I'm back from two days with a contractor who surveys and repairs power lines in hill country. They want a battery-electric heavy-lift hexacopter drone to take scanners and tools up to the towers. Others in the trade ask for the same, so plan on 150 a year.

What it must do:
- Carry 12 kg under the body. Payloads bolt on with four M5 screws on a 100 mm square, stand up to 300 mm tall below that face, and take 12 V, 4 A and CAN through a five-pin M12 connector.
- Weigh 13 kg ready to fly, so 25 kg loaded. Their permits end there.
- Fly 75 minutes unloaded at cruising speed. Their planner allows a mean of 1,050 W, and their ground equipment is for 44.4 V.
- Give 85 N of peak thrust per rotor, for gusts.
- Be controlled over 20 km with a live forward view, and hold position and heading beside live lines, where a compass is useless.
- Touch down fully loaded at 2 m/s on rough ground, sometimes one side first.
- Work in rain.
- After a tip-over, they expect to change the bent part, not the aircraft.

Size: at most 2.6 m over the blade tips. It travels in van racks, so no packed piece may exceed 900 x 750 x 700 mm. One person has to rig it and change batteries without spanners or drivers.

Price: they will pay about €19,000 with batteries, so we must build it for €9,500. That leaves no money for large moulds.

Our side: we are a metalworking and plastics shop. We can't lay up fibre laminates, and nobody here can be spared to hand-finish big shells.

**Design reasoning**

**What six rotors must lift**

The brief allows 13 kg empty. I expect 15.4 kg, so I size everything for 27.4 kg loaded. Hover then takes 27.4 x 9.81 / 6 = 45 N a rotor, and the peak of 85 N gives 510 / 269 = 1.9 times the weight.

Each rotor is a 750 mm propeller directly on an outrunner rated at 1.8 N m, 3.0 N m peak. Torque follows thrust, so loaded hover needs 3.0 x 45 / 85 = 1.6 N m. Rotors sit 800 mm from the centre and from each other, which leaves 50 mm between tips and 2,350 mm overall. The 2.6 m limit would admit 833 mm propellers with the same gap. At equal thrust, torque grows with diameter, to 1.76 N m in hover, and that leaves the motor almost nothing in hand.

**Energy for 75 minutes**

75 minutes at 1,050 W is 1,313 Wh. Two 22.2 V, 32 Ah packs in series hold 1,421 Wh at 44.4 V. They weigh 2.75 kg each and lie side by side under the dome. Anti-spark plugs isolate them, and a 125 A fuse sits in the link between them. Each rotor has its own 40 A fuse; at peak, 3.0 N m at 3,800 rpm is 1,194 W, or about 27 A at 44.4 V before losses.

**Arms that fit a van rack**

The arms must leave the body. I considered hinges at the same 303 mm radius. From there an arm reaches 555 mm to the pod's far side: folded down it would strike the ground 488 mm below, and folded sideways, along the line to the next joint, it would leave opposite pods 984 mm apart over their far sides, where the van rack allows 900 mm.

So each arm plugs in. A 7075 spigot enters a 6061 socket by 40 mm, and a hand-turned M55 x 1.5 ring draws it home in about five turns and jacks it out again. Ball plungers click in the ring's notches against loosening. A connector with two 40 A contacts and five signal contacts mates in the last 6 mm. The key points up for anticlockwise rotors and down for clockwise ones, so an arm of the wrong hand can't go home.

**Keeping the arms stiff**

If a rotor gives 85 N at 3,800 rpm, it hovers near 2,070 rpm empty and 2,760 rpm loaded: 34 and 46 Hz. A soft arm would sway in that band. The straight runs are therefore bought high-modulus carbon tube: 50 x 48 mm in the body and 48 x 46.5 mm on the slope. Aluminium as stiff as the slope would need a wall of about 2.1 mm and weigh 229 g against 49 g, over 1 kg more on six arms.

Of each arm's tube only the two bends are metal, 6061 tube 50 x 0.8 mm. Glass beads in the epoxy keep the carbon off the aluminium.

Held at its root, an arm should first bend at 40 to 46 Hz. With the give of frame and hull I estimate 33 to 37 Hz, so hover can still meet it. Each speed controller therefore hangs on four lossy mounts as a tuned absorber: sqrt(4 x 900 / 0.076) / 2π = 35 Hz.

**A frame that doesn't squeeze the tubes**

Peak thrust puts 85 x 647 = 55,000 N mm into a side stub at its outer saddle, or 30 MPa. The two saddles of that stub are 47 mm apart, so the outer one carries 85 x 694 / 47 = 1,255 N. Split clamps would squeeze a 1 mm carbon wall. I use closed aluminium rings, bonded to the stub, whose bolts bear on solid posts between two 2 mm plates. Cross-braced bulkheads at nose and tail carry shear between the plates when one skid lands first.

In a tip-over the root elbow should yield first: 1,497 mm³ x 240 MPa = 359 N m, or about 770 N at the rotor. The stub then sees about 270 MPa, which I expect the carbon to bear. Its outer saddle takes 770 x 694 / 47 = 11.4 kN, which plates, M3 bolts and bond aren't shown to bear. The bent part is on the arm that unplugs.

**Landing on springs**

At 2 m/s the loaded aircraft brings ½ x 27.4 x 2² = 55 J. Rubber feet giving 10 mm would average 5.5 kN, about 20 g. Instead each pair of legs is one bow of 42CrMo4 tube, 12 x 1 mm, hardened to 50 HRC and rocking in two rubber bushes. I estimate 74 J for both bows before they take a set. Without rotor lift the weight adds 269 N x 80 mm = 21.5 J, about 76 J in all. Moulded tees join them to carbon skids, and a spring pin in each tee lets a bow, or a skid with its tees, be changed alone.

**Skin, rain and radio**

Injection moulds for a hull 530 mm long don't fit the cost aim at 150 a year. The hull halves and dome are vacuum formed in 1 mm PC-ABS and painted, and a router trims the halves. Plastic also lets the radios work from inside. Two satellite antennas 316 mm apart give heading without a compass, and upright link antennas in nose and tail point their nulls up and down.

The dome closes on soft foam around a 10 mm upstand, so water that passes the foam still meets a wall. Four quarter-turn latches hold it. All have wing knobs, because with coin slots nobody could reach the batteries bare-handed. The forward camera sits in a printed chin box.

**Processes that suit 150 a year**

Plates, saddles, brackets and motor seats are laser cut, then bent, drilled or bored as needed. Couplings are turned and milled. Seam strips, keepers and chin box are printed in nylon powder, which needs no tool. Only small repeated pieces get closed moulds: 900 motor pods and 600 tees a year in PA6-GF30, with draft and a parting line at the tube's axis, and the rubber bushes and feet. Motors, propellers, controllers, packs, latches and straight tube are bought.

**Leads, assembly and service**

All arm leads run inside the tubes, through slit foam bungs. Boards go on the floor plate first, then stubs in their saddles, bulkheads and deck, and the bolts are driven from above. The hull is bonded round this frame. Electronics on the deck then go in through the hatch and come out the same way. Legs, payload plate and arms follow, and the dome goes on last.

The price of a bonded hull is that stubs, saddles and frame plates stay in for good. Damage there would cost the aircraft, so this stays open.

**Check against the brief**

- Payload: the M5 square, five-pin M12, 12 V, 4 A and CAN are met. Lifting 12 kg is to be tested.
- Mass: missed. I estimate 15.4 kg empty and 27.4 kg loaded. Under the 25 kg permit it carries 9.6 kg. Before release 2.4 kg must come out of the aircraft as a whole: the plastic shells and the two frame plates weigh only about 1 kg together, so carbon there can't save enough. Packs, motors and propellers weigh 8.1 kg and all the rest 7.3 kg; a new mass budget has to settle what each can give. The model doesn't have this saving yet: it still shows the 15.4 kg aircraft.
- 44.4 V: met in flight, 2 x 22.2 V. Their ground equipment needs a series lead, not in the model yet.
- 75 minutes: to be tested. The packs last 81 minutes at 1,050 W, but only about 65 in hover at an estimated 1.3 kW. 75 minutes take 92% of new packs, so a landing reserve needs larger packs or less cruise power.
- 85 N a rotor: to be tested.
- Payload height: met at rest, to be tested in landing. The face stands 389 mm up, less an estimated 11 mm of sag when loaded. That sag means 269 / 11 = 24 N/mm, so a touchdown at 2 m/s bends the bows by at least sqrt(2 x 55,000 / 24) = 68 mm and leaves 321 mm at most. Without rotor lift it's 80 and 309 mm; rough ground needs longer legs.
- Tip span: met, 2,350 mm.
- Packing: met. The body is 798 x 632 x 629 mm; an arm with its propeller turned square is about 602 x 750 x 190 mm.
- Rigging without spanners or drivers: met. Arm rings, battery plugs and all four dome latches are worked by hand.
- 20 km link, forward view, position and heading: to be tested.
- Touchdown at 2 m/s: to be tested. Banked, with one skid first, I expect the bows close to yield. Landing without rotor lift, 76 J exceeds their 74 J: they need a stronger tube.
- Rain: to be tested.
- Tip-over repair: to be tested, after the saddle joint is worked out at 11.4 kN and, if weaker than the elbow, strengthened.
- Arm sway: the first aircraft gets a tap test and a measured hover speed. Empty hover falls in the estimated band, so tube or mounts must change if the damped sway is too great.
- €9,500: not costed; due before release. Formed skins, stock tube, laser-cut plates and bought drives serve it.

design.py (build123d, millimetres) builds the pieces and their assembly, and ends with product, the parts list, where each made piece names the folder of its shop programs. Its other words: bodies: what moves as one, the first standing still; joins: how the copies of a body hold; joints: a tree, each at 0 in the pose drawn; couples: gears, screws, belts and cables; followers: pushed along until they touch; cables: drawn only; order: each copy with the way it comes from, and how far; show: about six seconds of the product at work; carries: the load of its use; yearly: how many are made in a year; spec: the ratings, loads, sizes and flows of such a product; drives: what moves each axis; tools: tool points with their payload; balances: it walks, flies, swims or balances. Part 1 of 3:

FILE: design.py
"""Heavy-lift hexacopter. The nose points to -y; the arms are counted anticlockwise from +x."""
import functools
import math

from build123d import *


# Layout. Heights in the body are measured from the plane of the stubs.
ARMS = range(0, 360, 60)
ARM_Z = 488
MOTOR_R = 800
TUBE_D, STUB_WALL, ELBOW_WALL = 50, 1, 0.8  # stubs of carbon, elbows of aluminium
M3_CLEAR, M4_CLEAR, M3_SINK_D, M4_SINK_D, M3_CLINCH, M4_CLINCH, M5_CLINCH, TAPPING_PILOT = 3.4, 4.5, 6.8, 9, 4.2, 5.4, 6.4, 2.3
BOND, TUBE_BOND = 0.2, 0.3  # play on the diameter of a bonded seat, and of one on the big tubes

# Body skin: egg-shaped outlines as (z, half width, length ahead of and behind the widest place)
WIDEST_Y = 30
SKIN = 1
UPPER_ROWS = [(0, 175, 310, 220), (20, 172, 306, 217), (40, 167, 296, 210), (60, 158, 279, 198), (80, 143, 253, 179),
              (100, 123, 218, 154), (118, 98, 173, 123), (131, 66, 117, 83), (138, 39, 69, 49), (141, 6, 11, 8)]
LOWER_ROWS = [(0, 175, 310, 220), (-20, 173, 307, 218), (-40, 169, 301, 212), (-58, 160, 289, 199), (-72, 143, 271, 178),
              (-80, 112, 246, 145)]
BELLY_Z = LOWER_ROWS[-1][0]
NECK_R, NECK_WAIST_R, NECK_ROOT_R, NECK_END = 26.2, 30.5, 38, 288
SIDE_NECK, CORNER_NECK = (155, 178, 205), (195, 230, 272)  # root, waist, start of the straight
SEAM, STRIP_RIB = 1.1, 1  # two formed hulls meet on the rib of a strip
STRIP_H, STRIP_T, STRIP_BACK, STRIP_LANE = 12, 1, 2.1, 33  # the strip's band: so far behind the outside, and so far from a stub's axis
LEDGE_Z, RIM_Z = 40, 41.5  # hatch seam; the dome's rim hangs past the gasket as a drip edge
HATCH_OPENING, UPSTAND_Z, UPSTAND_DRAFT = (153, 279, 195), 50, 5  # the dome laps over an upstand round the opening
GASKET_T, GASKET_SQUEEZE, GASKET_FROM, GASKET_W = 6, 2, 3, 7  # soft closed-cell foam, 5 kPa at a quarter's squeeze; measured from the opening
DOME_FLANGE_T, DOME_FLANGE_FROM, DOME_FLANGE_EDGE = 3, 2.5, (163.2, 289.6, 205.2)  # stiffens the rim, and centres it on the upstand
DOME_FLANGE_Z = LEDGE_Z + GASKET_T - GASKET_SQUEEZE
POST_WINDOW = (24, 14)  # where the leg posts come through the belly
PORT_D, PORT_L, CAMERA_PORT = 12.2, 10.4, (0, -178)
PAYLOAD_PORT, VENT_PORT, BUTTON_PORT, LAMP_PORT = BELLY_PORTS = (0, 153), (55, 0), (-34, 150), (34, 150)  # clear of the payload
GROMMET_BORE, GROMMET_HOLE_D, GROMMET_D, GROMMET_LIP = 6, 9, 13, 1.8

# The dome lifts off. Four latches, each on a small flat of the skin and drawing about 14 N: (place, bearing, tilt) at nose, tail, right and left
LATCH_SPOTS = [((0, -233.5, 71), 0, 36), ((0, 211.5, 76), 180, 43), ((140.5, 53, 79), 96, 49), ((-140.5, 53, 79), -96, 49)]
LATCH_SEATS = [Plane(Location(place, bearing) * Rot(tilt, 0, 0)) for place, bearing, tilt in LATCH_SPOTS]
HATCH_LIFT, WASHER_D, WASHER_T, PANEL_NUT = 100, 28, 1.5, (15, 3)
CAM_DEPTH, CAM_T, CAM_REACH, CAM_W, CAM_SQUARE = 10.5, 2, 20, 12, 5
WING_SIZE = (28, 5, 13)  # on every latch, so that the dome is opened and lifted by hand
KEEPER_W, KEEPER_LIP, KEEPER_LIP_T, KEEPER_RAMP, KEEPER_WEB, KEEPER_POST, KEEPER_PAD = 26, 13, 6.5, 3.8, 5, 8, (34, 30, 1.5)
NOTCH_W, NOTCH_DEPTH, NOTCH_PLAY = 10, 2, 0.15  # notches in the upstand place the keepers, whose lugs fill them

# Chin box
CHIN_W, CHIN_FRONT, CHIN_BACK, CHIN_TOP, CHIN_BOTTOM = 126, -278, -148, -54, -114
CHIN_CORNER, CHIN_EDGE, CHIN_WALL = 30, 8, 1.2
CHIN_SCREWS = [(x, y) for y in (-162, -195) for x in (-30, 30)]
WINDOW_W, WINDOW_H, WINDOW_T, WINDOW_Z = 58, 20, 2, -95
CAMERA_SIZE, CAMERA_Y, CAMERA_PITCH, CHIN_DRAIN, CHIN_DRAIN_D = 26, -250, 16, (0, -165), 3

# Centre frame
PLATE_T, BAR_W, CELL_R = 2, 12, 5
SADDLE_H, SADDLE_W, SADDLE_T, SADDLE_CROWN, SADDLE_SCOOP, BOLT_OFFSET = 28, 63, 6, 20, 15, 28.5
SADDLE_BORE = TUBE_D + BOND
TAB_W, TAB_PLAY, DOWEL_D, DOWEL_L, DOWEL_HOLE_D = 6, 0.2, 3, 6, 3.1  # tabs place a saddle in both plates, and a dowel clocks the stub in the saddle
INNER_SADDLE, SIDE_SADDLE, CORNER_SADDLE = 106, 153, 185
DECK_Z = SADDLE_H + PLATE_T
BULKHEAD_W, BULKHEAD_BAR, BULKHEAD_R, BULKHEAD_TAB_PITCH, TAB_LEAD_IN = 47, 6, 3, 24, 0.5  # between the inner saddles at nose and tail
BULKHEAD_H = 2 * SADDLE_H - BOND
BEARER_T, LEG_POST_W, LEG_POST_T, LEG_POST_WALL, LEG_NUT_PAD = 5, 20, 10, 1.5, 14
BEARER_Z = -DECK_Z - BEARER_T
POST_D, POST_L, PAYLOAD_T, PAYLOAD_SQUARE, PAYLOAD_BAR = 6.35, 60, 4, 100, 16  # the payload's face lies below the bows

# Batteries and avionics
BATTERY_SIZE, BATTERY_X, BATTERY_Y, BATTERY_EDGE = (90, 210, 70), 47, 12, 6
TRAY_STANDOFF, TRAY_T, TRAY_WINDOW, TRAY_WINDOW_Y, TRAY_SCREW_OFFSET, BOLT_HEAD_CLEAR = 4, 2, (64, 170), 8, 17, 7
STOP_W, STOP_H, STOP_PLAY, SHEET_R = 40, 18, 1.5, 2  # a tab at each end of a pack; inside radius of bends in sheet
TRAY_Z, TRAY_L = SADDLE_H + TRAY_STANDOFF, BATTERY_SIZE[1] + 2 * STOP_PLAY - 2 * SHEET_R
PAD_SIZE, PAD_PITCH, PAD_T = (7, 198), 72, 1.5
BATTERY_Z = TRAY_Z + TRAY_T + PAD_T
STRAP_W, STRAP_T, STRAP_Y = 20, 1, 50
MAIN_X, MAIN_Y, MAIN_PITCH, MAIN_BODY, MAIN_PINS, MAIN_SHROUD, MAIN_TOP, MAIN_LEAD_D = 43, 156, 48, (36, 16), 18, 12, 36, 8  # QS8 panel socket
FUSE_Y, FUSE_SIZE, FUSE_STUDS, FUSE_PITCH, FUSE_EAR_T = 123, (46, 20, 18), 30, 56, 3  # MIDI fuse, M5 studs 30 apart
AVIONICS_Y, AVIONICS_SIZE, AVIONICS_T, DAMPER_PITCH, DAMPER_H, DAMPER_STUD = -148, (96, 64), 2, (48, 52), 8, 4
AUTOPILOT_SIZE, AUTOPILOT_PITCH = (90, 44, 22), 76
AUTOPILOT_Z = DECK_Z + DAMPER_H + AVIONICS_T
MODULE_X, RECEIVER_SIZE, RADIO_SIZE, EAR_T = 130, (34, 68, 16), (34, 68, 22), 4
GNSS_Y, GNSS_D, GNSS_H, GNSS_PITCH = 158, 28, 28, 18  # as high as the dome allows, level with the packs' tops and away from the latches
MAST_T, MAST_H, MAST_WEB, MAST_SCREW, MAST_TOE = 2, 46, 25, 36, 42  # measured from the deck and from the antenna's axis
REGULATOR_SIZE, REGULATOR_PITCH = (26, 52, 14), 40
DIPOLE_SIZE, DIPOLE_YS, DIPOLE_Z = (12, 70, 1), (-250, 222), -20  # upright in nose and tail, so that the nulls point up and down and one sees the pilot
BLADE_SIZE, BLADE_FIN = (14, 1.5, 72), (1.5, 5)  # the nose and tail strips carry them
ISOLATOR_SIZE, ISOLATOR_PITCH, ISOLATOR_ARMS = (14, 44, 9), 36, (240, 300)
BOARD_T, BOARD_STANDOFF, BOARD_FLAT, BOARD_HOLE_R, OUTLET_R, OUTLET_H, OUTLET_PINS = 2, 10, 62, 62, 52, 22, 7.2
BOARD_Z, BOARD_HOLE_D, OUTLET_HOLE_D = BOARD_STANDOFF - DECK_Z, 3.2, 4.5
INLET_AT, FEED_R, FEEDS, SENSE_AT = (10, 47), 50, (210, 330, 150, 30), (0, -50)
TERMINAL_W, TERMINAL_H, TERMINAL_PINS, TERMINAL_PITCH, TERMINAL_HOLE_D = 10, 7, 4, 2.54, 1.5  # press-fit power terminal, M5
LUG_W, LUG_T, LUG_BARREL, LUG_END = 11, 2, 9, 23  # tubular cable lug, 16 mm2 for M5
HUB_D, HUB_T, HUB_SPACER, HUB_HOLE_R, HUB_SOCKET_R, HUB_LINK_X = 70, 1.6, 22, 25, 29, 5
HUB_Z = BOARD_Z + BOARD_T + HUB_SPACER

# Arm
SLEEVE_D, TAIL_D = (TUBE_D - 2 * wall - TUBE_BOND for wall in (STUB_WALL, ELBOW_WALL))  # the socket in the stub, the spigot in the elbow
STUB_START, JOINT_R = 100, 303
BEND_AT, RISE, SLOPE, BEND_R = 368, 92, 16, 150  # both bends stand 10 clear of spigot and pod
RUN, SLOPE_L = RISE / math.tan(math.radians(SLOPE)), RISE / math.sin(math.radians(SLOPE))
ARM_TUBE_D, ARM_TUBE_WALL, ARM_TUBE_L, ELBOW_SEAT = 48, 0.75, 280, 20  # the slope is a straight carbon tube that sits inside two elbows
ELBOW_LEG, ARM_TUBE_LEAD_IN = (SLOPE_L - ARM_TUBE_L) / 2 + ELBOW_SEAT, 0.3
RIVET_D, RIVET_HOLE_D, ROOT_RIVET, POD_RIVET = 3.2, 3.3, 22, 68  # from the joint face and from the rotor's axis
BUNG_D, BUNG_T, BUNG_SLIT, POWER_LEAD_D, SIGNAL_LEAD_D = 49.6, 4, 0.2, 3.4, 3  # the tube squeezes the slit shut

# Arm coupling, measured from its joint face
THREAD_D, THREAD_PITCH, THREAD_L, THREAD_RUN_OUT = 55, 1.5, 8, 0.7  # M55 x 1.5, 6H/6g after anodising
RING_D, RING_LIP, RING_LIP_D, RING_PLAY, ARM_PULL = 60, 3, 50.3, 0.3, 48
SOCKET_HEAD, SOCKET_BORE, SOCKET_DEPTH, END_WALL = 14, 44, 48, 3
SOCKET_LANDS, SOCKET_WAIST_D = (7, 9), 45.7
SPIGOT_D, SPIGOT_L, SPIGOT_BORE, FLANGE_D, FLANGE_T, COLLAR_END, TAIL_END, TAIL_BORE = 43.88, 40, 42, 53, 3, 9.5, 33, 46.5
RETAINER_BORE, RETAINER_D, RETAINER_T, RETAINER_GROOVE = 48.8, 53, 0.8, 0.9  # keeps the ring captive, so that it jacks the arm out
RETAINER_AT = FLANGE_T + RING_LIP + RING_PLAY
STUB_L = JOINT_R - SOCKET_HEAD - STUB_START
ARM_START = JOINT_R + COLLAR_END  # the elbow stops on the spigot's collar
RING_CHAMFER, RELIEF_D, RELIEF_W = 0.8, 55.5, 3
KEY_D, KEY_SEAT_D, KEY_HOLE_D, KEY_L, KEY_AT = 4, 4.05, 4.1, 6, 19  # the key enters its slot 19 out, the thread catches at 8 and the plug at 6
KEY_SLOT, KEY_MOUTH, KEY_FLARE = 4.2, 9, 8
THROAT_D, THROAT_L = 39.4, 22  # the thicker wall under the seal and beside the key
PLUNGER_D, PLUNGER_L, PLUNGER_AT, PLUNGER_BALL, PLUNGER_TRAVEL = 4, 4.5, 11, 2.5, 0.8  # two plungers click through the ring's notches in its last turns
DETENTS, DETENT_D, DETENT_DEPTH, DETENT_L = 24, 3, 0.5, 5.5
PLUNGER_SEAT, DETENT_R = THREAD_D / 2 - PLUNGER_L - 0.1, RELIEF_D / 2 + DETENT_DEPTH
CORD, SEAL_BORE, GROOVE_W, GROOVE_D, SEAL_AT = 1.5, 41, 2, 41.7, 5
BRIDGE_W, SOCKET_WINDOW_R, SPIGOT_WINDOW_R = 15, 20, 17  # the end walls are cut away beside the connector
DSUB_FLANGE, DSUB_BODY, DSUB_CUTOUT, DSUB_HOLES, DSUB_POWER, DSUB_BACK = (39.1, 12.5, 0.8), (27.4, 10.6), (28, 11.2), 33.3, 6.9, 12  # D-sub 7W2

# Pod, measured from where the arm's axis meets the rotor's
POD_R, POD_TOP, POD_BOTTOM, POD_EDGE, POD_WALL, POD_RIM, POD_DRAFT, CORE_DRAFT = 58, 30, -32, 15, 1.4, 1.1, 0.8, 0.6
POD_NECK_END, POD_SHOULDER, POD_NECK_R, POD_THROAT_D = 80, 57.5, 27, 47.6
BOSS_R, BOSS_TURNS, BOSS_D = 53, (38, 142, 218, 322), 7.6  # part of the wall, two of them beside the neck
INSERT_D, INSERT_L, VENT_R, VENT_D, VENTS = 4, 5, 22, 10, 8
SEAT_Z, SEAT_T, SEAT_D, SEAT_ARM_W, SEAT_TIP_R, SEAT_EYE_D = 12, 4, 48, 10, 56, 22
# Each speed controller hangs on four lossy mounts, and as a tuned absorber damps the sway of its arm
ESC_SIZE, ESC_EAR_R, ESC_EAR_W, ESC_EAR_T, MOUNT_D, MOUNT_WAIST = (56, 36, 14), 37, 8, 2.5, 7, 4.5
ESC_Z = SEAT_Z - DAMPER_H
POD_PLUG, POD_PLUG_IN, POD_PLUG_Z = (22, 9, 12), 7, ESC_Z - ESC_SIZE[2] / 2  # small enough to pass the spigot's window

# Motor, measured from its base, and propeller
MOTOR_Z = SEAT_Z + SEAT_T
MOTOR_D, MOTOR_H, MOTOR_HOLES_D, MOTOR_BASE_D, MOTOR_BASE_T = 94, 32, 36, 46, 7  # base 4 x M4 on 36
SLOTS, POLES, SPOKES, BELL_Z, BELL_T, MAGNET_T = 36, 42, 6, 25, 3, 2
STACK_Z, STACK_H, STATOR_R, YOKE_R, AIR_GAP, COIL_R, COIL_END = 9, 12, 42.5, 31, 0.5, 36, 2.5
BEARING_BORE, BEARING_D, BEARING_W, BEARING_ZS = 15, 24, 5, (3, 16)  # 6802
PILOT_D, HUB_HOLES_D = 10, 23  # propeller hub 4 x M3 on 23
ROOT_L, ROOT_W, ROOT_T = 76, 32, 10
BLADE_ROWS = [(34, 29, 9, 0, 0), (55, 36, 8, 12, 0.5), (85, 52, 7, 18, 1.5), (130, 63, 6, 16, 2.5), (190, 60, 5, 13, 3.5), (250, 49, 4, 10.5, 4.5),
              (310, 34, 3, 8.5, 5.5), (355, 19, 2, 7, 6), (375, 8, 1.2, 6, 6.5)]  # radius, chord, thickness, pitch angle, rise
CAP_L, CAP_T, CAP_CHEEK, CAP_CHEEK_L, CAP_CHEEK_H, CAP_NOSE_W = 68, 2.5, 2.3, 40, 8, 22
CAP_CHANNEL, CAP_BORE = ROOT_W + 0.4, PILOT_D + 0.2

# Landing gear
SKID_X, SKID_D, SKID_BORE, FOOT_Y, FOOT_D, FOOT_GRIP = 383, 12, 8, 300, 32, 5
SKID_Z, SKID_L, FOOT_BORE = FOOT_D / 2, 2 * (FOOT_Y + FOOT_GRIP), SKID_D + 0.1
LEG_Y, LEG_D, LEG_WALL, LEG_R, LEG_FOOT = 123, 12, 1, 345, 8  # each pair of legs is one bow
TEE_D, TEE_L, TEE_H, TEE_NECK = 18, 38, 36, (17.2, 19)
TEE_ROOT, TEE_RIB_TOP, TEE_RIB_T, TEE_RIB_X, TEE_RIB_FILLET = 36, 16, 2, 3, 0.8
TEE_SOCKET_D, TEE_MOUTH_D, TEE_DRAIN_Z = LEG_D + BOND, 13.2, LEG_FOOT + 0.5
TEE_PIN_D, TEE_PIN_L, TEE_PIN_Z, LEG_PIN_HOLE_D, TEE_DRAIN_D = 3, 22, 20, 3.2, 2  # driven out to change a bow or a skid
BUMPER_D, BUMPER_H, BUMPER_SEAT = 10, 3, 7.7  # takes a hard landing once the skid has bent 5
CLAMP_LEAN, CLAMP_L, CLAMP_H, CLAMP_REACH, CLAMP_SCREW_Y, CLAMP_PITCH, CLAMP_SEAT = 11, 20, 23, 19, 14, 10, 8
CLAMP_BORE, BUSH_SQUEEZE, BUSH_FLANGE_D, BUSH_FLANGE_T = 18, 0.4, 20.5, 2  # the bow rocks in rubber, so that all its length is a spring
LEG_POST_Y = LEG_Y + CLAMP_SCREW_Y

FOOT = (Align.CENTER, Align.CENTER, Align.MIN)
HEAD = (Align.CENTER, Align.CENTER, Align.MAX)


def tan(angle):
    return math.tan(math.radians(angle))


def polar(radius, angle, across=0.0):
    """The point so far out along that bearing, and so far to its left."""
    return Vector(radius, across).rotate(Axis.Z, angle)


def outer_saddle(angle):
    return CORNER_SADDLE if angle % 180 else SIDE_SADDLE


def inner_bolt(angle, side):
    return polar(INNER_SADDLE, angle, side * BOLT_OFFSET)


def outer_bolt(angle, side):
    return polar(outer_saddle(angle), angle, side * BOLT_OFFSET)


def rim_place(angle):
    """The middle of the frame's rim between this arm and the next, x outward."""
    start, end = outer_bolt(angle, 1), outer_bolt(angle + 60, -1)
    return Location((start + end) / 2, math.degrees(math.atan2(end.Y - start.Y, end.X - start.X)) - 90)


BOLTS = [bolt(angle, side) for angle in ARMS for bolt in (inner_bolt, outer_bolt) for side in (-1, 1)]
QUARTERS = [(1, 1), (-1, 1), (-1, -1), (1, -1)]
BORNE_SPOKES = [(60, -1), (120, 1), (240, -1), (300, 1)]  # one in each quarter, each over a leg
POSTS, BEARER_BOLTS = ([bolt(*spoke) for spoke in BORNE_SPOKES] for bolt in (inner_bolt, outer_bolt))
NUTS = [bolt for bolt in BOLTS if bolt not in POSTS + BEARER_BOLTS]  # pressed into the floor plate, so that all bolts are driven from above
SADDLE_SPOTS = [Rot(0, 0, angle) * Pos(radius, 0) for angle in ARMS for radius in (INNER_SADDLE, outer_saddle(angle))]
BULKHEAD_Y = inner_bolt(60, 1).Y
TRAY_SCREWS = [polar(INNER_SADDLE, angle, side * TRAY_SCREW_OFFSET) for angle, side in ((60, 1), (120, -1), (240, -1), (300, 1))]
BOARD_SCREWS = [polar(BOARD_HOLE_R, angle + 30) for angle in ARMS]
HUB_SCREWS = [polar(HUB_HOLE_R, angle) for angle in (30, 150, 270)]
REGULATORS = [rim_place(angle - 30) for angle in FEEDS]  # two for 5 V, then 12 V for the radio and 12 V for the payload
REGULATOR_SCREWS = [(place * Pos(0, side * REGULATOR_PITCH / 2)).position for place in REGULATORS for side in (-1, 1)]
FUSE_SCREWS = [(side * FUSE_PITCH / 2, FUSE_Y) for side in (-1, 1)]
DAMPERS = [(x * DAMPER_PITCH[0] / 2, AVIONICS_Y + y * DAMPER_PITCH[1] / 2) for x in (-1, 1) for y in (-1, 1)]
UNIT_SCREWS = [*[(x, y) for x in (MODULE_X, -MODULE_X) for y in (-BOLT_OFFSET, BOLT_OFFSET)],
               *[polar(CORNER_SADDLE, angle, side * ISOLATOR_PITCH / 2) for angle in ISOLATOR_ARMS for side in (-1, 1)],
               *[(x + side * MAIN_PITCH / 2, MAIN_Y) for x in (-MAIN_X, MAIN_X) for side in (-1, 1)]]
MAST_SCREWS = [(side * GNSS_PITCH / 2, end * (GNSS_Y + MAST_SCREW)) for end in (-1, 1) for side in (-1, 1)]
DECK_NUTS = [*UNIT_SCREWS, *MAST_SCREWS, *DAMPERS]  # all that stands on the deck comes off from above
GROMMETS = [*POSTS, CAMERA_PORT]
INLETS = [(side * INLET_AT[0], INLET_AT[1]) for side in (1, -1)]  # plus, minus
ARC_CENTRE = Vector(SKID_X - LEG_R, SKID_Z + TEE_H - ARM_Z)  # of a leg, as (x, z) in the body
CLAMP_AT = ARC_CENTRE + polar(LEG_R, 90 - CLAMP_LEAN)
LEG_POST_Z = CLAMP_AT.Y + CLAMP_SEAT
LEG_POST_L = BEARER_Z - LEG_POST_Z
FRAME_SCREWS = [(x * (CLAMP_AT.X + side * CLAMP_PITCH / 2), y * LEG_POST_Y) for x, y in QUARTERS for side in (-1, 1)]


# ---------------------------------------------------------------- body skin

def egg(z, half, front, rear):
    turns = [math.radians(15 * k) for k in range(24)]
    points = [Vector(half * math.sin(t), WIDEST_Y + (rear if math.cos(t) > 0 else front) * math.cos(t), z) for t in turns]
    return Face(Wire([Edge.make_spline(points, periodic=True, parameters=list(range(25)))]))


def inset(rows, wall):
    """The rows of a surface that lies one wall further in."""
    out = []
    for k, (z, half, front, rear) in enumerate(rows):
        before, after = rows[max(k - 1, 0)], rows[min(k + 1, len(rows) - 1)]
        lean = math.atan2(before[1] - after[1], abs(after[0] - before[0]))
        drop = wall if k == len(rows) - 1 else wall * math.sin(lean) * bool(k)
        side = wall * math.cos(lean)
        out.append((z - drop if z > 0 else z + drop, half - side, front - side, rear - side))
    return out


@functools.cache
def egg_body(upper, wall=0):
    with BuildPart() as body:
        loft([egg(*row) for row in inset(UPPER_ROWS if upper else LOWER_ROWS, wall)])
        if upper:
            for seat in LATCH_SEATS:
                split(bisect_by=seat.offset(-wall), keep=Keep.BOTTOM)
    return body.part


def neck_outline(angle, wall=0):
    """The flared sleeve round a stub, to the right of its axis. Its room runs on past the end and closes in a cone."""
    root, waist, start = CORNER_NECK if angle % 180 else SIDE_NECK
    radius, run_out = NECK_R - wall, 4 * bool(wall)
    with BuildSketch() as outline:
        with BuildLine():
            flare = [(root, wall - NECK_ROOT_R), (waist, wall - NECK_WAIST_R), (start, -radius)]
            Spline(*flare, tangents=((waist - root, 10), (1, 0)))
            Polyline(flare[-1], (NECK_END + run_out, -radius), (NECK_END + 2 * run_out, 0), (root, 0), flare[0])
        make_face()
    return outline.sketch


def half_neck(angle, upper, wall):
    with BuildPart() as neck:
        revolve(Plane.XZ * neck_outline(angle, wall), Axis.X)
        split(bisect_by=Plane.XY, keep=Keep.TOP)
    return Rot(0, 0, angle) * Rot(0 if upper else 180, 0, 0) * neck.part


@functools.cache
def hull_body(upper, wall=0):
    """Half of the body with its six necks; with a wall, the room inside it."""
    with BuildPart() as body:
        add(egg_body(upper, wall))
        if upper:
            split(bisect_by=Plane.XY.offset(LEDGE_Z - wall), keep=Keep.BOTTOM)
        add([half_neck(angle, upper, wall) for angle in ARMS])
    return body.part


def hatch_outline(margin=0):
    """The outline that lies so far outside the hatch opening."""
    return egg(0, *[size + margin for size in HATCH_OPENING])


def upstand_body(wall, bottom, top):
    """The room inside the upstand; with a wall, its outside."""
    with BuildPart() as body:
        loft([Pos(0, 0, z) * hatch_outline(wall + (UPSTAND_Z - z) * tan(UPSTAND_DRAFT)) for z in (bottom, top)])
    return body.part


def latch_plan(latch):
    """The place under a latch, in the plane of the stubs, -y outward."""
    (x, y, _), bearing, _ = LATCH_SPOTS[latch]
    return Location((x, y), bearing)


NOTCH_FROM, NOTCH_TO = -10.5, -22  # from the place under a latch, across the upstand


def notch(latch, play=0):
    """A notch in the upstand; with play, the lug that fills it."""
    with BuildPart() as block:
        with Locations(latch_plan(latch) * Pos(0, (NOTCH_FROM + NOTCH_TO) / 2, UPSTAND_Z - NOTCH_DEPTH + play)):
            Box(NOTCH_W - 2 * play, NOTCH_FROM - NOTCH_TO, NOTCH_DEPTH + (-play if play else 1), align=FOOT)
    return block.part


def belly_openings():
    with BuildSketch() as openings:
        with GridLocations(2 * CLAMP_AT.X, 2 * LEG_POST_Y, 2, 2):
            RectangleRounded(*POST_WINDOW, 3)
        with Locations(*BELLY_PORTS):
            Circle(PORT_D / 2)
        with Locations(*GROMMETS):
            Circle(GROMMET_HOLE_D / 2)
    return openings.sketch


def make_lower_hull():
    with BuildPart() as hull:
        add(hull_body(False))
        add(hull_body(False, SKIN), mode=Mode.SUBTRACT)
        split(bisect_by=Plane.XY.offset(-SEAM / 2), keep=Keep.BOTTOM)
        extrude(Pos(0, 0, BELLY_Z - 1) * belly_openings(), 15, dir=(0, 0, 1), mode=Mode.SUBTRACT)
        with Locations(*[(x, y, BELLY_Z) for x, y in CHIN_SCREWS]):
            Cylinder(M3_CLEAR / 2, 4 * SKIN, mode=Mode.SUBTRACT)
    return hull.part


def make_upper_hull():
    with BuildPart() as hull:
        add(hull_body(True))
        add(hull_body(True, SKIN), mode=Mode.SUBTRACT)
        split(bisect_by=Plane.XY.offset(SEAM / 2), keep=Keep.TOP)
        add(upstand_body(SKIN, LEDGE_Z - SKIN / 2, UPSTAND_Z))
        add(upstand_body(0, LEDGE_Z - 2 * SKIN, UPSTAND_Z + 1), mode=Mode.SUBTRACT)
        add([notch(latch) for latch in range(len(LATCH_SPOTS))], mode=Mode.SUBTRACT)
    return hull.part


def between_arms(angle, lane):
    """The wedge between this arm and the next, so far from their axes."""
    with BuildSketch() as wedge:
        Polygon(polar(2 * lane, angle + 30), polar(400, angle, lane), polar(400, angle + 60, -lane), align=None)
    return wedge.sketch


def make_seam_strip(angle):
    """Backs the seam between this arm and the next: both hulls lap over its band and stop on its rib."""
    outside, face, back = (egg(0, *[size - depth for size in UPPER_ROWS[0][1:]]) for depth in (0, STRIP_BACK, STRIP_BACK + STRIP_T))
    with BuildPart() as strip:
        with BuildSketch():
            add(outside)
            add(Rot(0, 0, angle) * mirror(neck_outline(angle), Plane.XZ, mode=Mode.PRIVATE))
            add(Rot(0, 0, angle + 60) * neck_outline(angle + 60))
            add(back, mode=Mode.SUBTRACT)
            add(between_arms(angle, TUBE_D / 2 + BOND / 2), mode=Mode.INTERSECT)
        extrude(amount=STRIP_RIB / 2, both=True)
        with BuildSketch():
            add(face)
            add(back, mode=Mode.SUBTRACT)
            add(between_arms(angle, STRIP_LANE), mode=Mode.INTERSECT)
        extrude(amount=STRIP_H / 2, both=True)
    return strip.part


def make_antenna_strip(angle, y):
    """The strip at the nose or the tail, with an upright blade for a link antenna on a fin and a rib."""
    (width, thick, height), (fin_t, fin_tip), out = BLADE_SIZE, BLADE_FIN, math.copysign(1, y)
    band = WIDEST_Y + out * (UPPER_ROWS[0][2 if y < 0 else 3] - STRIP_BACK - STRIP_T / 2)
    back, top, bottom = y + out * thick / 2, DIPOLE_Z + height / 2, DIPOLE_Z - height / 2
    with BuildPart() as strip:
        add(make_seam_strip(angle))
        with Locations((0, back, DIPOLE_Z)):
            Box(*BLADE_SIZE)
        with BuildSketch(Plane.YZ):
            Polygon((back, top), (back, bottom), (back + out * fin_tip, bottom), (band, 1 - STRIP_H / 2), (band, STRIP_H / 2 - 1), align=None)
        extrude(amount=fin_t / 2, both=True)
        with BuildSketch():
            Polygon((-width / 2, back), (width / 2, back), (width, band), (-width, band), align=None)
        extrude(amount=STRIP_RIB / 2, both=True)
    return strip.part


def make_dome():
    with BuildPart() as dome:
        add(egg_body(True))
        add(egg_body(True, SKIN), mode=Mode.SUBTRACT)
        split(bisect_by=Plane.XY.offset(RIM_Z), keep=Keep.TOP)
        with Locations(*LATCH_SEATS):
            Cylinder(PORT_D / 2, 4 * SKIN, mode=Mode.SUBTRACT)
    return dome.part


def make_dome_flange():
    with BuildPart() as flange:
        with BuildSketch():
            add(egg(0, *DOME_FLANGE_EDGE))
            add(hatch_outline(DOME_FLANGE_FROM), mode=Mode.SUBTRACT)
        extrude(amount=DOME_FLANGE_T, dir=(0, 0, 1))
    return flange.part


def make_hatch_gasket():
    with BuildPart() as gasket:
        with BuildSketch():
            add(hatch_outline(GASKET_FROM + GASKET_W))
            add(hatch_outline(GASKET_FROM), mode=Mode.SUBTRACT)
        extrude(amount=GASKET_T, dir=(0, 0, 1))
    return gasket.part


def make_latch_keeper(latch):
    """The hook that a cam turns under, on a bracket that is bonded to the hull's wall, ledge and upstand and has a lug in the upstand's notch."""
    seat, plan = LATCH_SEATS[latch], latch_plan(latch)
    section = Plane(plan * Plane.YZ.location)

    def beside_latch(down, depth):
        point = section.to_local_coords(seat.from_local_coords((0, -down, -depth)))
        return point.X, point.Y
    throat, top, (pad_w, pad_h, pad_t) = CAM_REACH + 2, LEDGE_Z - SKIN - 0.1, KEEPER_PAD
    corner, heel, back = (beside_latch(*point) for point in ((throat, CAM_DEPTH), (throat, CAM_DEPTH + CAM_T + 2), (throat + 10, CAM_DEPTH - KEEPER_LIP_T)))
    inner, outer, web = heel[0], heel[0] - 40, top - KEEPER_WEB
    with BuildPart() as bracket:
        with Locations(plan * Pos(0, (inner + outer) / 2, top)):
            Box(pad_w, inner - outer, pad_h, align=HEAD)
        add(egg_body(True, SKIN + pad_t), mode=Mode.SUBTRACT)
        with Locations(plan * Pos(0, (inner + outer) / 2, top)):
            Box(KEEPER_W, inner - outer, KEEPER_WEB, align=HEAD)
        with BuildSketch(section):
            Polygon((inner - KEEPER_POST, web), (outer, web), (outer, top - pad_h), align=None)
        extrude(amount=KEEPER_WEB / 2, both=True)
        add(egg_body(True, SKIN + 0.1), mode=Mode.INTERSECT)
    with BuildPart() as lug:
        add(notch(latch, NOTCH_PLAY))
        extrude(hatch_outline(SKIN), seat.origin.Z, dir=(0, 0, 1), mode=Mode.INTERSECT)
    with BuildPart() as keeper:
        with BuildSketch(section) as hook:
            Polygon((inner, web), heel, corner, beside_latch(KEEPER_LIP, CAM_DEPTH), beside_latch(KEEPER_LIP, CAM_DEPTH - KEEPER_LIP_T),
                    back, (back[0], web), align=None)
            fillet(hook.vertices().sort_by_distance(corner)[0], 1.6)
        extrude(amount=KEEPER_W / 2, both=True)
        extrude(hatch_outline(-NOTCH_PLAY), seat.origin.Z, dir=(0, 0, 1), mode=Mode.INTERSECT)
        add([bracket.part, lug.part])
        with BuildSketch(Plane(seat.location * Pos(0, 1 - KEEPER_LIP, -CAM_DEPTH) * Rot(90, 0, 0))):  # ramp that draws the dome in
            Polygon((0, 0), (KEEPER_W / 2, 0), (KEEPER_W / 2, KEEPER_RAMP), align=None)
        extrude(amount=CAM_REACH - KEEPER_LIP + 2, mode=Mode.SUBTRACT)
    return keeper.part


def make_latch_washer():
    with BuildPart() as washer:
        Cylinder(WASHER_D / 2, WASHER_T, align=FOOT)
        Hole(PORT_D / 2)
    return washer.part


def make_latch_cam():
    with BuildPart() as cam:
        with BuildSketch():
            with Locations((0, (CAM_W / 2 - CAM_REACH) / 2)):
                SlotOverall(CAM_REACH + CAM_W / 2, CAM_W, rotation=90)
            Rectangle(CAM_SQUARE + 0.2, CAM_SQUARE + 0.2, mode=Mode.SUBTRACT)
        extrude(amount=CAM_T)
    return cam.part


def chin_body(wall):
    with BuildPart() as body:
        with BuildSketch(Plane.XY.offset(CHIN_BOTTOM + wall)):
            with Locations((0, (CHIN_FRONT + CHIN_BACK) / 2)):
                RectangleRounded(CHIN_W - 2 * wall, CHIN_BACK - CHIN_FRONT - 2 * wall, CHIN_CORNER - wall)
        extrude(amount=CHIN_TOP - CHIN_BOTTOM - 2 * wall)
        fillet(body.faces().sort_by(Axis.Z)[0].edges(), CHIN_EDGE - wall)
    return body.part


def make_chin_box():
    front = Plane((0, CHIN_FRONT, WINDOW_Z), x_dir=(-1, 0, 0), z_dir=(0, 1, 0))
    camera_z = WINDOW_Z - CAMERA_SIZE / 2
    with BuildPart() as box:
        add(chin_body(0))
        add(chin_body(CHIN_WALL), mode=Mode.SUBTRACT)
        add(egg_body(False, -0.3), mode=Mode.SUBTRACT)
        with BuildSketch(front.offset(CHIN_WALL)):
            RectangleRounded(WINDOW_W + 4, WINDOW_H + 3, 7)
        extrude(amount=WINDOW_T)
        with BuildSketch(front):
            RectangleRounded(WINDOW_W + 0.4, WINDOW_H + 0.4, 6.2)
        extrude(amount=WINDOW_T, mode=Mode.SUBTRACT)
        with BuildSketch(front):
            RectangleRounded(WINDOW_W - 5, WINDOW_H - 5, 4)
        extrude(amount=2 * WINDOW_T, mode=Mode.SUBTRACT)
        with Locations(*[(x, y, CHIN_BOTTOM + 1) for x, y in CHIN_SCREWS]):
            Cylinder(4, BELLY_Z - CHIN_BOTTOM - 1, align=FOOT)
        with Locations(*[(x, y, BELLY_Z) for x, y in CHIN_SCREWS]):
            Hole(TAPPING_PILOT / 2, 10)
        with Locations((0, CAMERA_Y, CHIN_BOTTOM + 1)):
            Box(CAMERA_SIZE, 14, camera_z - CHIN_BOTTOM - 1, align=FOOT)
        with Locations(Location((0, CAMERA_Y, CHIN_BOTTOM), (180, 0, 0))), GridLocations(CAMERA_PITCH, 0, 2, 1):
            CounterBoreHole(M3_CLEAR / 2, 3.2, camera_z - CHIN_BOTTOM - 2.5, 10)
        with Locations((*CHIN_DRAIN, CHIN_BOTTOM)):
            Cylinder(CHIN_DRAIN_D / 2, CHIN_WALL, align=FOOT, mode=Mode.SUBTRACT)
    return box.part


def make_camera_window():
    with BuildPart() as window:
        with BuildSketch():
            RectangleRounded(WINDOW_W, WINDOW_H, 6)
        extrude(amount=WINDOW_T)
    return window.part


# ---------------------------------------------------------------- centre frame

def cell(corners, margin, radius=CELL_R):
    """A window that leaves the margin along the lines between its corners; with a negative margin, an outline."""
    with BuildSketch() as window:
        Polygon(*corners, align=None)
        offset(amount=-margin, kind=Kind.INTERSECTION)
        fillet(window.vertices(), radius)
    return window.sketch


def bar(start, end, width):
    start, end = Vector(start), Vector(end)
    with BuildSketch() as strip:
        SlotCenterPoint((start + end) / 2, end, width)
    return strip.sketch


def frame_truss():
    """Two rings and twelve spokes through the saddle bolts, with a slot for each tab of the saddles and the bulkheads."""
    with BuildSketch() as truss:
        add(cell([outer_bolt(angle, side) for angle in ARMS for side in (-1, 1)], -BAR_W / 2, BAR_W / 2))
        add(cell([inner_bolt(angle, side) for angle in ARMS for side in (-1, 1)], BAR_W / 2), mode=Mode.SUBTRACT)
        for angle in ARMS:
            under_stub = [inner_bolt(angle, -1), outer_bolt(angle, -1), outer_bolt(angle, 1), inner_bolt(angle, 1)]
            between_stubs = [inner_bolt(angle, 1), outer_bolt(angle, 1), outer_bolt(angle + 60, -1), inner_bolt(angle + 60, -1)]
            add([cell(under_stub, BAR_W / 2), cell(between_stubs, BAR_W / 2)], mode=Mode.SUBTRACT)
        with Locations(*SADDLE_SPOTS):
            Rectangle(SADDLE_T + TAB_PLAY, TAB_W + TAB_PLAY, mode=Mode.SUBTRACT)
        with GridLocations(BULKHEAD_TAB_PITCH, 2 * BULKHEAD_Y, 2, 2):
            Rectangle(TAB_W + TAB_PLAY, PLATE_T + 2 * TAB_PLAY, mode=Mode.SUBTRACT)
    return truss.sketch


def make_floor_plate():
    with BuildPart() as plate:
        with BuildSketch():
            add(frame_truss())
            add([bar(screw, polar(INNER_SADDLE - 2, angle + 30), 12) for angle, screw in zip(ARMS, BOARD_SCREWS)])
            add([bar(*FRAME_SCREWS[k:k + 2], LEG_NUT_PAD) for k in range(0, len(FRAME_SCREWS), 2)])
            with Locations(*FUSE_SCREWS):
                Circle(BAR_W / 2)
            with Locations(*POSTS, *BEARER_BOLTS):
                Circle(M3_CLEAR / 2, mode=Mode.SUBTRACT)
            with Locations(*FRAME_SCREWS):
                Circle(M4_CLINCH / 2, mode=Mode.SUBTRACT)
            with Locations(*NUTS, *BOARD_SCREWS, *FUSE_SCREWS):
                Circle(M3_CLINCH / 2, mode=Mode.SUBTRACT)
        extrude(amount=PLATE_T)
    return plate.part


def make_deck():
    with BuildPart() as deck:
        with BuildSketch():
            add(frame_truss())
            with GridLocations(0, 2 * (GNSS_Y + MAST_WEB + MAST_T), 1, 2):
                RectangleRounded(GNSS_D + 2, 2 * (MAST_TOE - MAST_WEB - MAST_T), 4)
            with Locations((-MAIN_X, MAIN_Y + 1), (MAIN_X, MAIN_Y + 1)):
                RectangleRounded(MAIN_PITCH + BAR_W, MAIN_BODY[1] + BAR_W + 2, 5)
            with Locations(*DAMPERS):
                Circle(BAR_W / 2)
            add([bar(damper, (damper[0], -INNER_SADDLE), BAR_W) for damper in DAMPERS[1::2]])
            with Locations((-MAIN_X, MAIN_Y), (MAIN_X, MAIN_Y)):
                RectangleRounded(MAIN_BODY[0] + 0.6, MAIN_BODY[1] + 0.6, 3, mode=Mode.SUBTRACT)
            with Locations(*BOLTS, *REGULATOR_SCREWS):
                Circle(M3_CLEAR / 2, mode=Mode.SUBTRACT)
            with Locations(*TRAY_SCREWS, *DECK_NUTS):
                Circle(M3_CLINCH / 2, mode=Mode.SUBTRACT)
        extrude(amount=PLATE_T)
    return deck.part


def saddle_outline():
    """A square block with its four corners scooped out between crown and bolt posts, and a tab on each crown."""
    post = 2 * BOLT_OFFSET - SADDLE_W / 2
    with BuildSketch() as outline:
        Rectangle(SADDLE_W, 2 * SADDLE_H)
        for x in (-1, 1):
            for z in (-1, 1):
                with BuildLine():
                    scoop = [(x * SADDLE_CROWN / 2, z * SADDLE_H), (x * post, z * SADDLE_SCOOP), (x * post, z * SADDLE_H)]
                    FilletPolyline(*scoop, radius=3)
                    Line(scoop[-1], scoop[0])
                make_face(mode=Mode.SUBTRACT)
        Rectangle(TAB_W, 2 * DECK_Z)
    return outline.sketch


def make_saddle():
    """A closed ring between floor plate and deck: the stub is bonded in it, along z, and the bolts bear on solid posts."""
    with BuildPart() as saddle:
        extrude(saddle_outline(), SADDLE_T / 2, both=True)
        Hole(SADDLE_BORE / 2)
        with Locations(Plane.XZ), GridLocations(2 * BOLT_OFFSET, 0, 2, 1):
            Hole(M3_CLEAR / 2)
        Cylinder(DOWEL_HOLE_D / 2, DECK_Z, rotation=(-90, 0, 0), align=FOOT, mode=Mode.SUBTRACT)
    return saddle.part

def make_bulkhead():
    """A cross brace between floor plate and deck: it carries the shear from one side of the frame to the other when one skid lands first. The leads pass between its arms."""
    x, y = (BULKHEAD_W - BULKHEAD_BAR) / 2, (BULKHEAD_H - BULKHEAD_BAR) / 2
    with BuildPart() as bulkhead:
        with BuildSketch():
            Rectangle(BULKHEAD_W, BULKHEAD_H)
            for side in (-1, 1):
                add(cell([(0, 0), (side * x, side * y), (-side * x, side * y)], BULKHEAD_BAR / 2, BULKHEAD_R), mode=Mode.SUBTRACT)
                add(cell([(0, 0), (2 * side * x, -2 * side * y), (2 * side * x, 2 * side * y)], BULKHEAD_BAR / 2, BULKHEAD_R), mode=Mode.SUBTRACT)
            with GridLocations(BULKHEAD_TAB_PITCH, 2 * DECK_Z - BULKHEAD_BAR, 2, 2):
                Rectangle(TAB_W, BULKHEAD_BAR)
        extrude(amount=PLATE_T)
        ends = bulkhead.edges().filter_by(Axis.Z).group_by(Axis.Y)
        chamfer(ends[0] + ends[-1], TAB_LEAD_IN)
    return bulkhead.part


STUB_DOWEL, STUB_KEY = INNER_SADDLE - STUB_START, JOINT_R - KEY_AT - STUB_START


def make_stub_tube():
    """A length of stock carbon tube, drilled in the bonding jig. The dowel's hole goes through both sides, for key up or key down."""
    with BuildPart() as tube:
        Cylinder(TUBE_D / 2, STUB_L, align=FOOT)
        Hole(TUBE_D / 2 - STUB_WALL)
        with Locations(Location((0, 0, STUB_DOWEL), (0, 90, 0))):
            Hole(DOWEL_HOLE_D / 2)
        with Locations(Location((0, 0, STUB_KEY), (0, 90, 0))):
            Cylinder(KEY_HOLE_D / 2, TUBE_D, align=FOOT, mode=Mode.SUBTRACT)
    return tube.part


def bearer_outline():
    with BuildSketch() as outline:
        add(cell([POSTS[0], BEARER_BOLTS[0], FRAME_SCREWS[0]], -BAR_W / 2, BAR_W / 2))
        with Locations(*FRAME_SCREWS[:2]):
            Circle(M4_CLEAR / 2, mode=Mode.SUBTRACT)
    return outline.sketch


def make_bearer():
    """Lies under a spoke of the floor plate, and takes a leg's load to the two saddles at the spoke's ends."""
    with BuildPart() as bearer:
        extrude(bearer_outline(), BEARER_T / 2, both=True)
        with Locations(POSTS[0]):
            Hole(M3_CLEAR / 2)
        with Locations(BEARER_BOLTS[0]):
            Hole(3 / 2)
    return bearer.part


def mirrored(points):
    return [(-point[0], point[1]) for point in map(tuple, reversed(points))]


def make_leg_post():
    """A spacer of box tube. The clamp's two screws pass up through it into nuts in the floor plate."""
    with BuildPart() as post:
        Box(LEG_POST_W, LEG_POST_T, LEG_POST_L, align=FOOT)
        Box(LEG_POST_W - 2 * LEG_POST_WALL, LEG_POST_T - 2 * LEG_POST_WALL, LEG_POST_L, align=FOOT, mode=Mode.SUBTRACT)
    return post.part


def make_post_sealant(x, y):
    """The bead that fills the belly's window round a leg post."""
    with BuildPart() as bead:
        with BuildSketch(Plane.XY.offset(BELLY_Z - 1)), Locations((x * CLAMP_AT.X, y * LEG_POST_Y)):
            RectangleRounded(*POST_WINDOW, 3)
            Rectangle(LEG_POST_W, LEG_POST_T, mode=Mode.SUBTRACT)
        extrude(amount=15)
        add(egg_body(False), mode=Mode.INTERSECT)
        add(egg_body(False, SKIN), mode=Mode.SUBTRACT)
    return bead.part


def make_payload_plate():
    with BuildPart() as plate:
        with BuildSketch():
            RectangleRounded(PAYLOAD_SQUARE + PAYLOAD_BAR, PAYLOAD_SQUARE + PAYLOAD_BAR, PAYLOAD_BAR / 2)
            add([bar(post * 0.7, post, PAYLOAD_BAR + 2) for post in POSTS])
            RectangleRounded(PAYLOAD_SQUARE - 8, PAYLOAD_SQUARE - 8, 18, mode=Mode.SUBTRACT)
            with GridLocations(PAYLOAD_SQUARE, PAYLOAD_SQUARE, 2, 2):  # payload face, 4 x M5 on a 100 square
                Circle(M5_CLINCH / 2, mode=Mode.SUBTRACT)
            with Locations(*POSTS):
                Circle(M3_CLEAR / 2, mode=Mode.SUBTRACT)
        extrude(amount=PAYLOAD_T)
    return plate.part


def tray_outline():
    """The flat between the bends."""
    with BuildSketch() as outline:
        with Locations((0, BATTERY_Y)):
            RectangleRounded(2 * BATTERY_X + BATTERY_SIZE[0], TRAY_L, 8)
        with Locations((0, TRAY_WINDOW_Y)), GridLocations(2 * BATTERY_X, 0, 2, 1):
            RectangleRounded(*TRAY_WINDOW, 3, mode=Mode.SUBTRACT)
        with GridLocations(0, 2 * STRAP_Y, 1, 2):
            RectangleRounded(2 * BATTERY_X - BATTERY_SIZE[0], STRAP_W + 2, 1, mode=Mode.SUBTRACT)
        with Locations(*BOLTS):
            Circle(BOLT_HEAD_CLEAR / 2, mode=Mode.SUBTRACT)
    return outline.sketch


def make_battery_tray():
    inside = TRAY_L / 2 + SHEET_R
    with BuildPart() as stop:
        with BuildSketch(Plane.YZ) as section:
            Polygon((TRAY_L / 2 - 1, 0), (inside + TRAY_T, 0), (inside + TRAY_T, STOP_H), (inside, STOP_H), (inside, TRAY_T), (TRAY_L / 2 - 1, TRAY_T), align=None)
            fillet(section.vertices().sort_by_distance((inside, TRAY_T))[0], SHEET_R)
            fillet(section.vertices().sort_by_distance((inside + TRAY_T, 0))[0], SHEET_R + TRAY_T)
        extrude(amount=STOP_W / 2, both=True)
        fillet(stop.edges().filter_by(Axis.Y).group_by(Axis.Z)[-1], 4)
    with BuildPart() as tray:
        extrude(tray_outline(), TRAY_T)
        with Locations(*[Location((x, BATTERY_Y), turn) for x in (-BATTERY_X, BATTERY_X) for turn in (0, 180)]):
            add(stop.part)
        with Locations(Plane.XY.offset(TRAY_T)), Locations(*TRAY_SCREWS):
            CounterSinkHole(M3_CLEAR / 2, M3_SINK_D / 2, counter_sink_angle=90)
    return tray.part


def make_antenna_mast():
    """A bent Z with the antenna's axis at the origin and its foot toward +y."""
    under, back = MAST_H - MAST_T, MAST_WEB + MAST_T
    with BuildPart() as mast:
        with BuildSketch(Plane.YZ) as section:
            Polygon((-GNSS_D / 2, under), (MAST_WEB, under), (MAST_WEB, 0), (MAST_TOE, 0), (MAST_TOE, MAST_T), (back, MAST_T), (back, MAST_H),
                    (-GNSS_D / 2, MAST_H), align=None)
            for corners, radius in ((((MAST_WEB, under), (back, MAST_T)), SHEET_R), (((MAST_WEB, 0), (back, MAST_H)), SHEET_R + MAST_T)):
                fillet([section.vertices().sort_by_distance(corner)[0] for corner in corners], radius)
        extrude(amount=GNSS_D / 2, both=True)
        ends = mast.edges().filter_by(Axis.Z).group_by(Axis.Y)
        fillet(ends[0] + ends[-1], 4)
        with Locations((0, MAST_SCREW / 2)), GridLocations(GNSS_PITCH, MAST_SCREW, 2, 2):
            Hole(M3_CLEAR / 2)
    return mast.part


def make_battery_pad():
    with BuildPart() as pad:
        with BuildSketch():
            RectangleRounded(*PAD_SIZE, 2)
        extrude(amount=PAD_T)
    return pad.part


def make_avionics_plate():
    with BuildPart() as plate:
        with BuildSketch():
            RectangleRounded(*AVIONICS_SIZE, 14)
            RectangleRounded(AUTOPILOT_PITCH - 14, 30, 6, mode=Mode.SUBTRACT)
            with GridLocations(0, AVIONICS_SIZE[1], 1, 2):  # cable notches
                RectangleRounded(DAMPER_PITCH[0] - 12, 20, 4, mode=Mode.SUBTRACT)
            with Locations(*GridLocations(*DAMPER_PITCH, 2, 2), *GridLocations(AUTOPILOT_PITCH, 0, 2, 1)):
                Circle(M3_CLEAR / 2, mode=Mode.SUBTRACT)
        extrude(amount=AVIONICS_T)
    return plate.part


def make_power_board():
    with BuildPart() as board:
        with BuildSketch() as outline:
            RegularPolygon(BOARD_FLAT, 6, major_radius=False, rotation=30)
            fillet(outline.vertices(), 8)
            with Locations(*BOARD_SCREWS, *HUB_SCREWS):
                Circle(BOARD_HOLE_D / 2, mode=Mode.SUBTRACT)
            with Locations(*[polar(OUTLET_R, angle, side * OUTLET_PINS / 2) for angle in ARMS for side in (-1, 1)]):
                Circle(OUTLET_HOLE_D / 2, mode=Mode.SUBTRACT)
            with Locations(*INLETS), GridLocations(TERMINAL_PITCH, TERMINAL_PITCH, TERMINAL_PINS, TERMINAL_PINS):
                Circle(TERMINAL_HOLE_D / 2, mode=Mode.SUBTRACT)
        extrude(amount=BOARD_T)
    return board.part


def make_signal_hub():
    with BuildPart() as board:
        with BuildSketch():
            Circle(HUB_D / 2)
            with Locations(*HUB_SCREWS):
                Circle(BOARD_HOLE_D / 2, mode=Mode.SUBTRACT)
        extrude(amount=HUB_T)
    return board.part


# ---------------------------------------------------------------- arm

def turned(profile):
    """The solid of an outline of (radius, z) about the z axis."""
    with BuildPart() as solid:
        with BuildSketch(Plane.XZ):
            Polygon(*profile, align=None)
        revolve(axis=Axis.Z)
    return solid.part


def dsub_cutout():
    """Panel cut-out of a D-sub of shell size A."""
    with BuildSketch() as cutout:
        RectangleRounded(*DSUB_CUTOUT, 3.2, rotation=90)
    return cutout.sketch


def end_windows(radius):
    with BuildSketch() as windows:
        Circle(radius)
        Rectangle(BRIDGE_W, 2 * radius, mode=Mode.SUBTRACT)
        fillet(windows.vertices().filter_by(lambda corner: abs(corner.Y) > 1), 3.2)
    return windows.sketch


def dsub_seat(window_radius):
    with BuildSketch() as seat:
        add([dsub_cutout(), end_windows(window_radius)])
        with GridLocations(0, DSUB_HOLES, 1, 2):
            Circle(3 / 2)
    return seat.sketch


def socket_outside():
    head, sleeve, waist, end = THREAD_D / 2, SLEEVE_D / 2, SOCKET_WAIST_D / 2, -SOCKET_DEPTH - END_WALL
    far, near = end + SOCKET_LANDS[0], -SOCKET_HEAD - SOCKET_LANDS[1]
    return [(sleeve - 0.5, end), (sleeve, end + 0.5), (sleeve, far), (waist, far + 3), (waist, near - 3), (sleeve, near), (sleeve, -SOCKET_HEAD),
            (head - 0.3, -SOCKET_HEAD), (head, 0.3 - SOCKET_HEAD), (head, -1), (head - 1, 0)]


def socket_inside():
    return [(SOCKET_BORE / 2 + 0.6, 0), (SOCKET_BORE / 2, -1.5), (SOCKET_BORE / 2, -SOCKET_DEPTH)]


PLUNGERS = [Rot(0, 0, turn) * Location((PLUNGER_SEAT, 0, -PLUNGER_AT), (0, 90, 0)) for turn in (0, 180)]


def make_arm_socket():
    with BuildPart() as socket:
        add(turned([(0, -SOCKET_DEPTH - END_WALL), *socket_outside(), *socket_inside(), (0, -SOCKET_DEPTH)]))
        with Locations(Location((0, 0, -KEY_AT), (0, 90, 0))):
            Cylinder(KEY_SEAT_D / 2, TUBE_D, align=FOOT, mode=Mode.SUBTRACT)
        with Locations(*PLUNGERS):
            Cylinder(PLUNGER_D / 2, 2 * PLUNGER_L, align=FOOT, mode=Mode.SUBTRACT)
        extrude(Pos(0, 0, -SOCKET_DEPTH) * dsub_seat(SOCKET_WINDOW_R), -END_WALL, mode=Mode.SUBTRACT)
    return socket.part


def spigot_nose():
    return [(SPIGOT_D / 2 - 0.5, -SPIGOT_L), (SPIGOT_D / 2, 2 - SPIGOT_L), (SPIGOT_D / 2, 0), (FLANGE_D / 2, 0)]


def spigot_tail():
    return [(FLANGE_D / 2, FLANGE_T), (TUBE_D / 2, FLANGE_T), (TUBE_D / 2, COLLAR_END), (TAIL_D / 2, COLLAR_END), (TAIL_D / 2, TAIL_END - 1),
            (TAIL_D / 2 - 0.3, TAIL_END)]


def spigot_inside():
    return [(TAIL_BORE / 2, TAIL_END), (TAIL_BORE / 2, FLANGE_T + 1), (THROAT_D / 2, 0.4), (THROAT_D / 2, END_WALL - SPIGOT_L)]


def key_slot():
    """Seen from the key, x along the spigot. Its flared mouth turns an arm that is up to 7 degrees off."""
    half = [(-SPIGOT_L - 6, KEY_MOUTH / 2), (-SPIGOT_L, KEY_MOUTH / 2), (KEY_FLARE - SPIGOT_L, KEY_SLOT / 2), (KEY_SLOT / 2 + 0.5 - KEY_AT, KEY_SLOT / 2)]
    with BuildSketch() as slot:
        Polygon(*[(x, -y) for x, y in half], *reversed(half), align=None)
        fillet(slot.vertices().group_by(Axis.X)[0] + slot.vertices().group_by(Axis.X)[-1], 2)
    return slot.sketch


KEY_FLOOR = TUBE_D / 2 - KEY_L - 0.3


def make_arm_spigot():
    with BuildPart() as spigot:
        add(turned([(0, -SPIGOT_L), *spigot_nose(), *spigot_tail(), *spigot_inside(), (0, END_WALL - SPIGOT_L)]))
        with Locations((0, 0, -THROAT_L)):
            Cylinder(SPIGOT_BORE / 2, SPIGOT_L - END_WALL - THROAT_L, align=HEAD, mode=Mode.SUBTRACT)
        for start, width, floor in ((-SEAL_AT - GROOVE_W / 2, GROOVE_W, GROOVE_D), (RETAINER_AT, RETAINER_GROOVE, RETAINER_BORE)):
            add(Pos(0, 0, start) * make_sleeve(FLANGE_D, floor, width), mode=Mode.SUBTRACT)
        extrude(Pos(0, 0, -SPIGOT_L) * dsub_seat(SPIGOT_WINDOW_R), END_WALL, mode=Mode.SUBTRACT)
        extrude(Plane((KEY_FLOOR, 0, 0), x_dir=(0, 0, 1), z_dir=(1, 0, 0)) * key_slot(), KEY_L, dir=(1, 0, 0), mode=Mode.SUBTRACT)
        with Locations(Location((0, 0, ROOT_RIVET), (0, 90, 0))):  # through both sides, for key up or key down
            Hole(RIVET_HOLE_D / 2)
    return spigot.part


def ring_inside():
    """From the mouth: the notched counterbore, the thread, its relief and the lip."""
    mouth, major, lip, relief = RELIEF_D / 2, THREAD_D / 2, RING_LIP_D / 2, FLANGE_T - RELIEF_W
    return [(DETENT_R + 0.2, -SOCKET_HEAD), (mouth, 1.5 - SOCKET_HEAD), (mouth, -THREAD_L), (major, -THREAD_L), (major, relief), (mouth, relief),
            (mouth, FLANGE_T), (lip, FLANGE_T), (lip, FLANGE_T + RING_LIP)]


def make_lock_ring():
    outer, back = RING_D / 2, FLANGE_T + RING_LIP
    with BuildPart() as ring:
        add(turned([*ring_inside(), (outer - RING_CHAMFER, back), (outer, back - RING_CHAMFER), (outer, RING_CHAMFER - SOCKET_HEAD),
                    (outer - RING_CHAMFER, -SOCKET_HEAD)]))
        with Locations((0, 0, -SOCKET_HEAD)), PolarLocations(DETENT_R - DETENT_D / 2, DETENTS):
            Cylinder(DETENT_D / 2, DETENT_L, align=FOOT, mode=Mode.SUBTRACT)
    return ring.part


ROOT_CORNER, POD_CORNER = Pos(BEND_AT, 0, 0), Location((BEND_AT + RUN, 0, RISE), (0, 180, 0))  # of the bends; the pod's elbow lies upside down
UP_SLOPE = Rot(0, 90 - SLOPE, 0)  # z along the slope, x toward its underside
# From an elbow's corner: its level leg, the rivet in that leg, and the side of z that both its rivets lie on
ROOT_ELBOW = BEND_AT - ARM_START, BEND_AT - JOINT_R - ROOT_RIVET, -1
POD_ELBOW = MOTOR_R - POD_SHOULDER - BEND_AT - RUN, MOTOR_R - POD_RIVET - BEND_AT - RUN, 1


def elbow_corners(leg):
    """(x, z) of the level end, the bend and the sloping end of an elbow's centre line."""
    return [(-leg, 0), (0, 0), tuple(polar(ELBOW_LEG, SLOPE))[:2]]


def elbow_holes(rivet, side):
    """The mouths of an elbow's two rivet holes, z outward."""
    legs = Rot(0, 90, 0) * Pos(0, 0, -rivet), UP_SLOPE * Pos(0, 0, ELBOW_LEG - ELBOW_SEAT / 2)
    return [leg * Rot(0, -90 * side, 0) * Pos(0, 0, TUBE_D / 2) for leg in legs]


def make_elbow(leg, rivet, side):
    """One bend of the arm. Its level leg is bonded to the spigot or the pod, and its sloping leg over the arm tube."""
    with BuildPart() as elbow:
        with BuildLine(Plane.XZ) as path:
            FilletPolyline(*elbow_corners(leg), radius=BEND_R)
        with BuildSketch(Plane.YZ.offset(-leg)):
            Circle(TUBE_D / 2)
            Circle(TUBE_D / 2 - ELBOW_WALL, mode=Mode.SUBTRACT)
        sweep(path=path.line)
        with Locations(*elbow_holes(rivet, side)):
            Cylinder(RIVET_HOLE_D / 2, TUBE_D / 2, mode=Mode.SUBTRACT)
    return elbow.part


def make_root_elbow():
    return make_elbow(*ROOT_ELBOW)


def make_pod_elbow():
    return make_elbow(*POD_ELBOW)


def make_arm_tube():
    """A length of stock carbon tube, drilled in the bonding jig for the elbows' rivets."""
    with BuildPart() as tube:
        Cylinder(ARM_TUBE_D / 2, ARM_TUBE_L)
        chamfer(tube.edges().filter_by(GeomType.CIRCLE), ARM_TUBE_LEAD_IN)
        Hole(ARM_TUBE_D / 2 - ARM_TUBE_WALL)
        with Locations(Rot(0, 90, 0)), GridLocations(ARM_TUBE_L - ELBOW_SEAT, 0, 2, 1):
            Cylinder(RIVET_HOLE_D / 2, ARM_TUBE_D, align=FOOT, mode=Mode.SUBTRACT)
    return tube.part


def make_cable_bung():
    """Keeps the leads off a tube's edge, and the rain out of the tube. It is slit, so that finished leads are laid into it."""
    with BuildPart() as bung:
        with BuildSketch():
            Circle(BUNG_D / 2)
            Circle(SIGNAL_LEAD_D / 2, mode=Mode.SUBTRACT)
            with GridLocations(0, 2 * DSUB_POWER, 1, 2):
                Circle(POWER_LEAD_D / 2, mode=Mode.SUBTRACT)
            with Locations((0, -DSUB_POWER)):
                Rectangle(BUNG_SLIT, BUNG_D, align=(Align.CENTER, Align.MIN), mode=Mode.SUBTRACT)
        extrude(amount=BUNG_T)
    return bung.part


def pod_outside():
    with BuildPart() as pod:
        with BuildSketch(Plane.XZ) as section:
            Polygon((0, POD_BOTTOM), (POD_R + POD_BOTTOM * tan(POD_DRAFT), POD_BOTTOM), (POD_R, 0),
                    (POD_R - POD_TOP * tan(POD_DRAFT), POD_TOP), (0, POD_TOP), align=None)
            fillet(section.vertices().group_by(Axis.Y)[0].sort_by(Axis.X)[-1], POD_EDGE)
        revolve(axis=Axis.Z)
        with Locations(Location((-POD_NECK_END, 0, 0), (0, 90, 0))):
            Cone(POD_NECK_R - 0.3, POD_NECK_R + 1.2, POD_NECK_END - 34, align=FOOT)
    return pod.part


BOSSES = [polar(BOSS_R, turn) for turn in BOSS_TURNS]
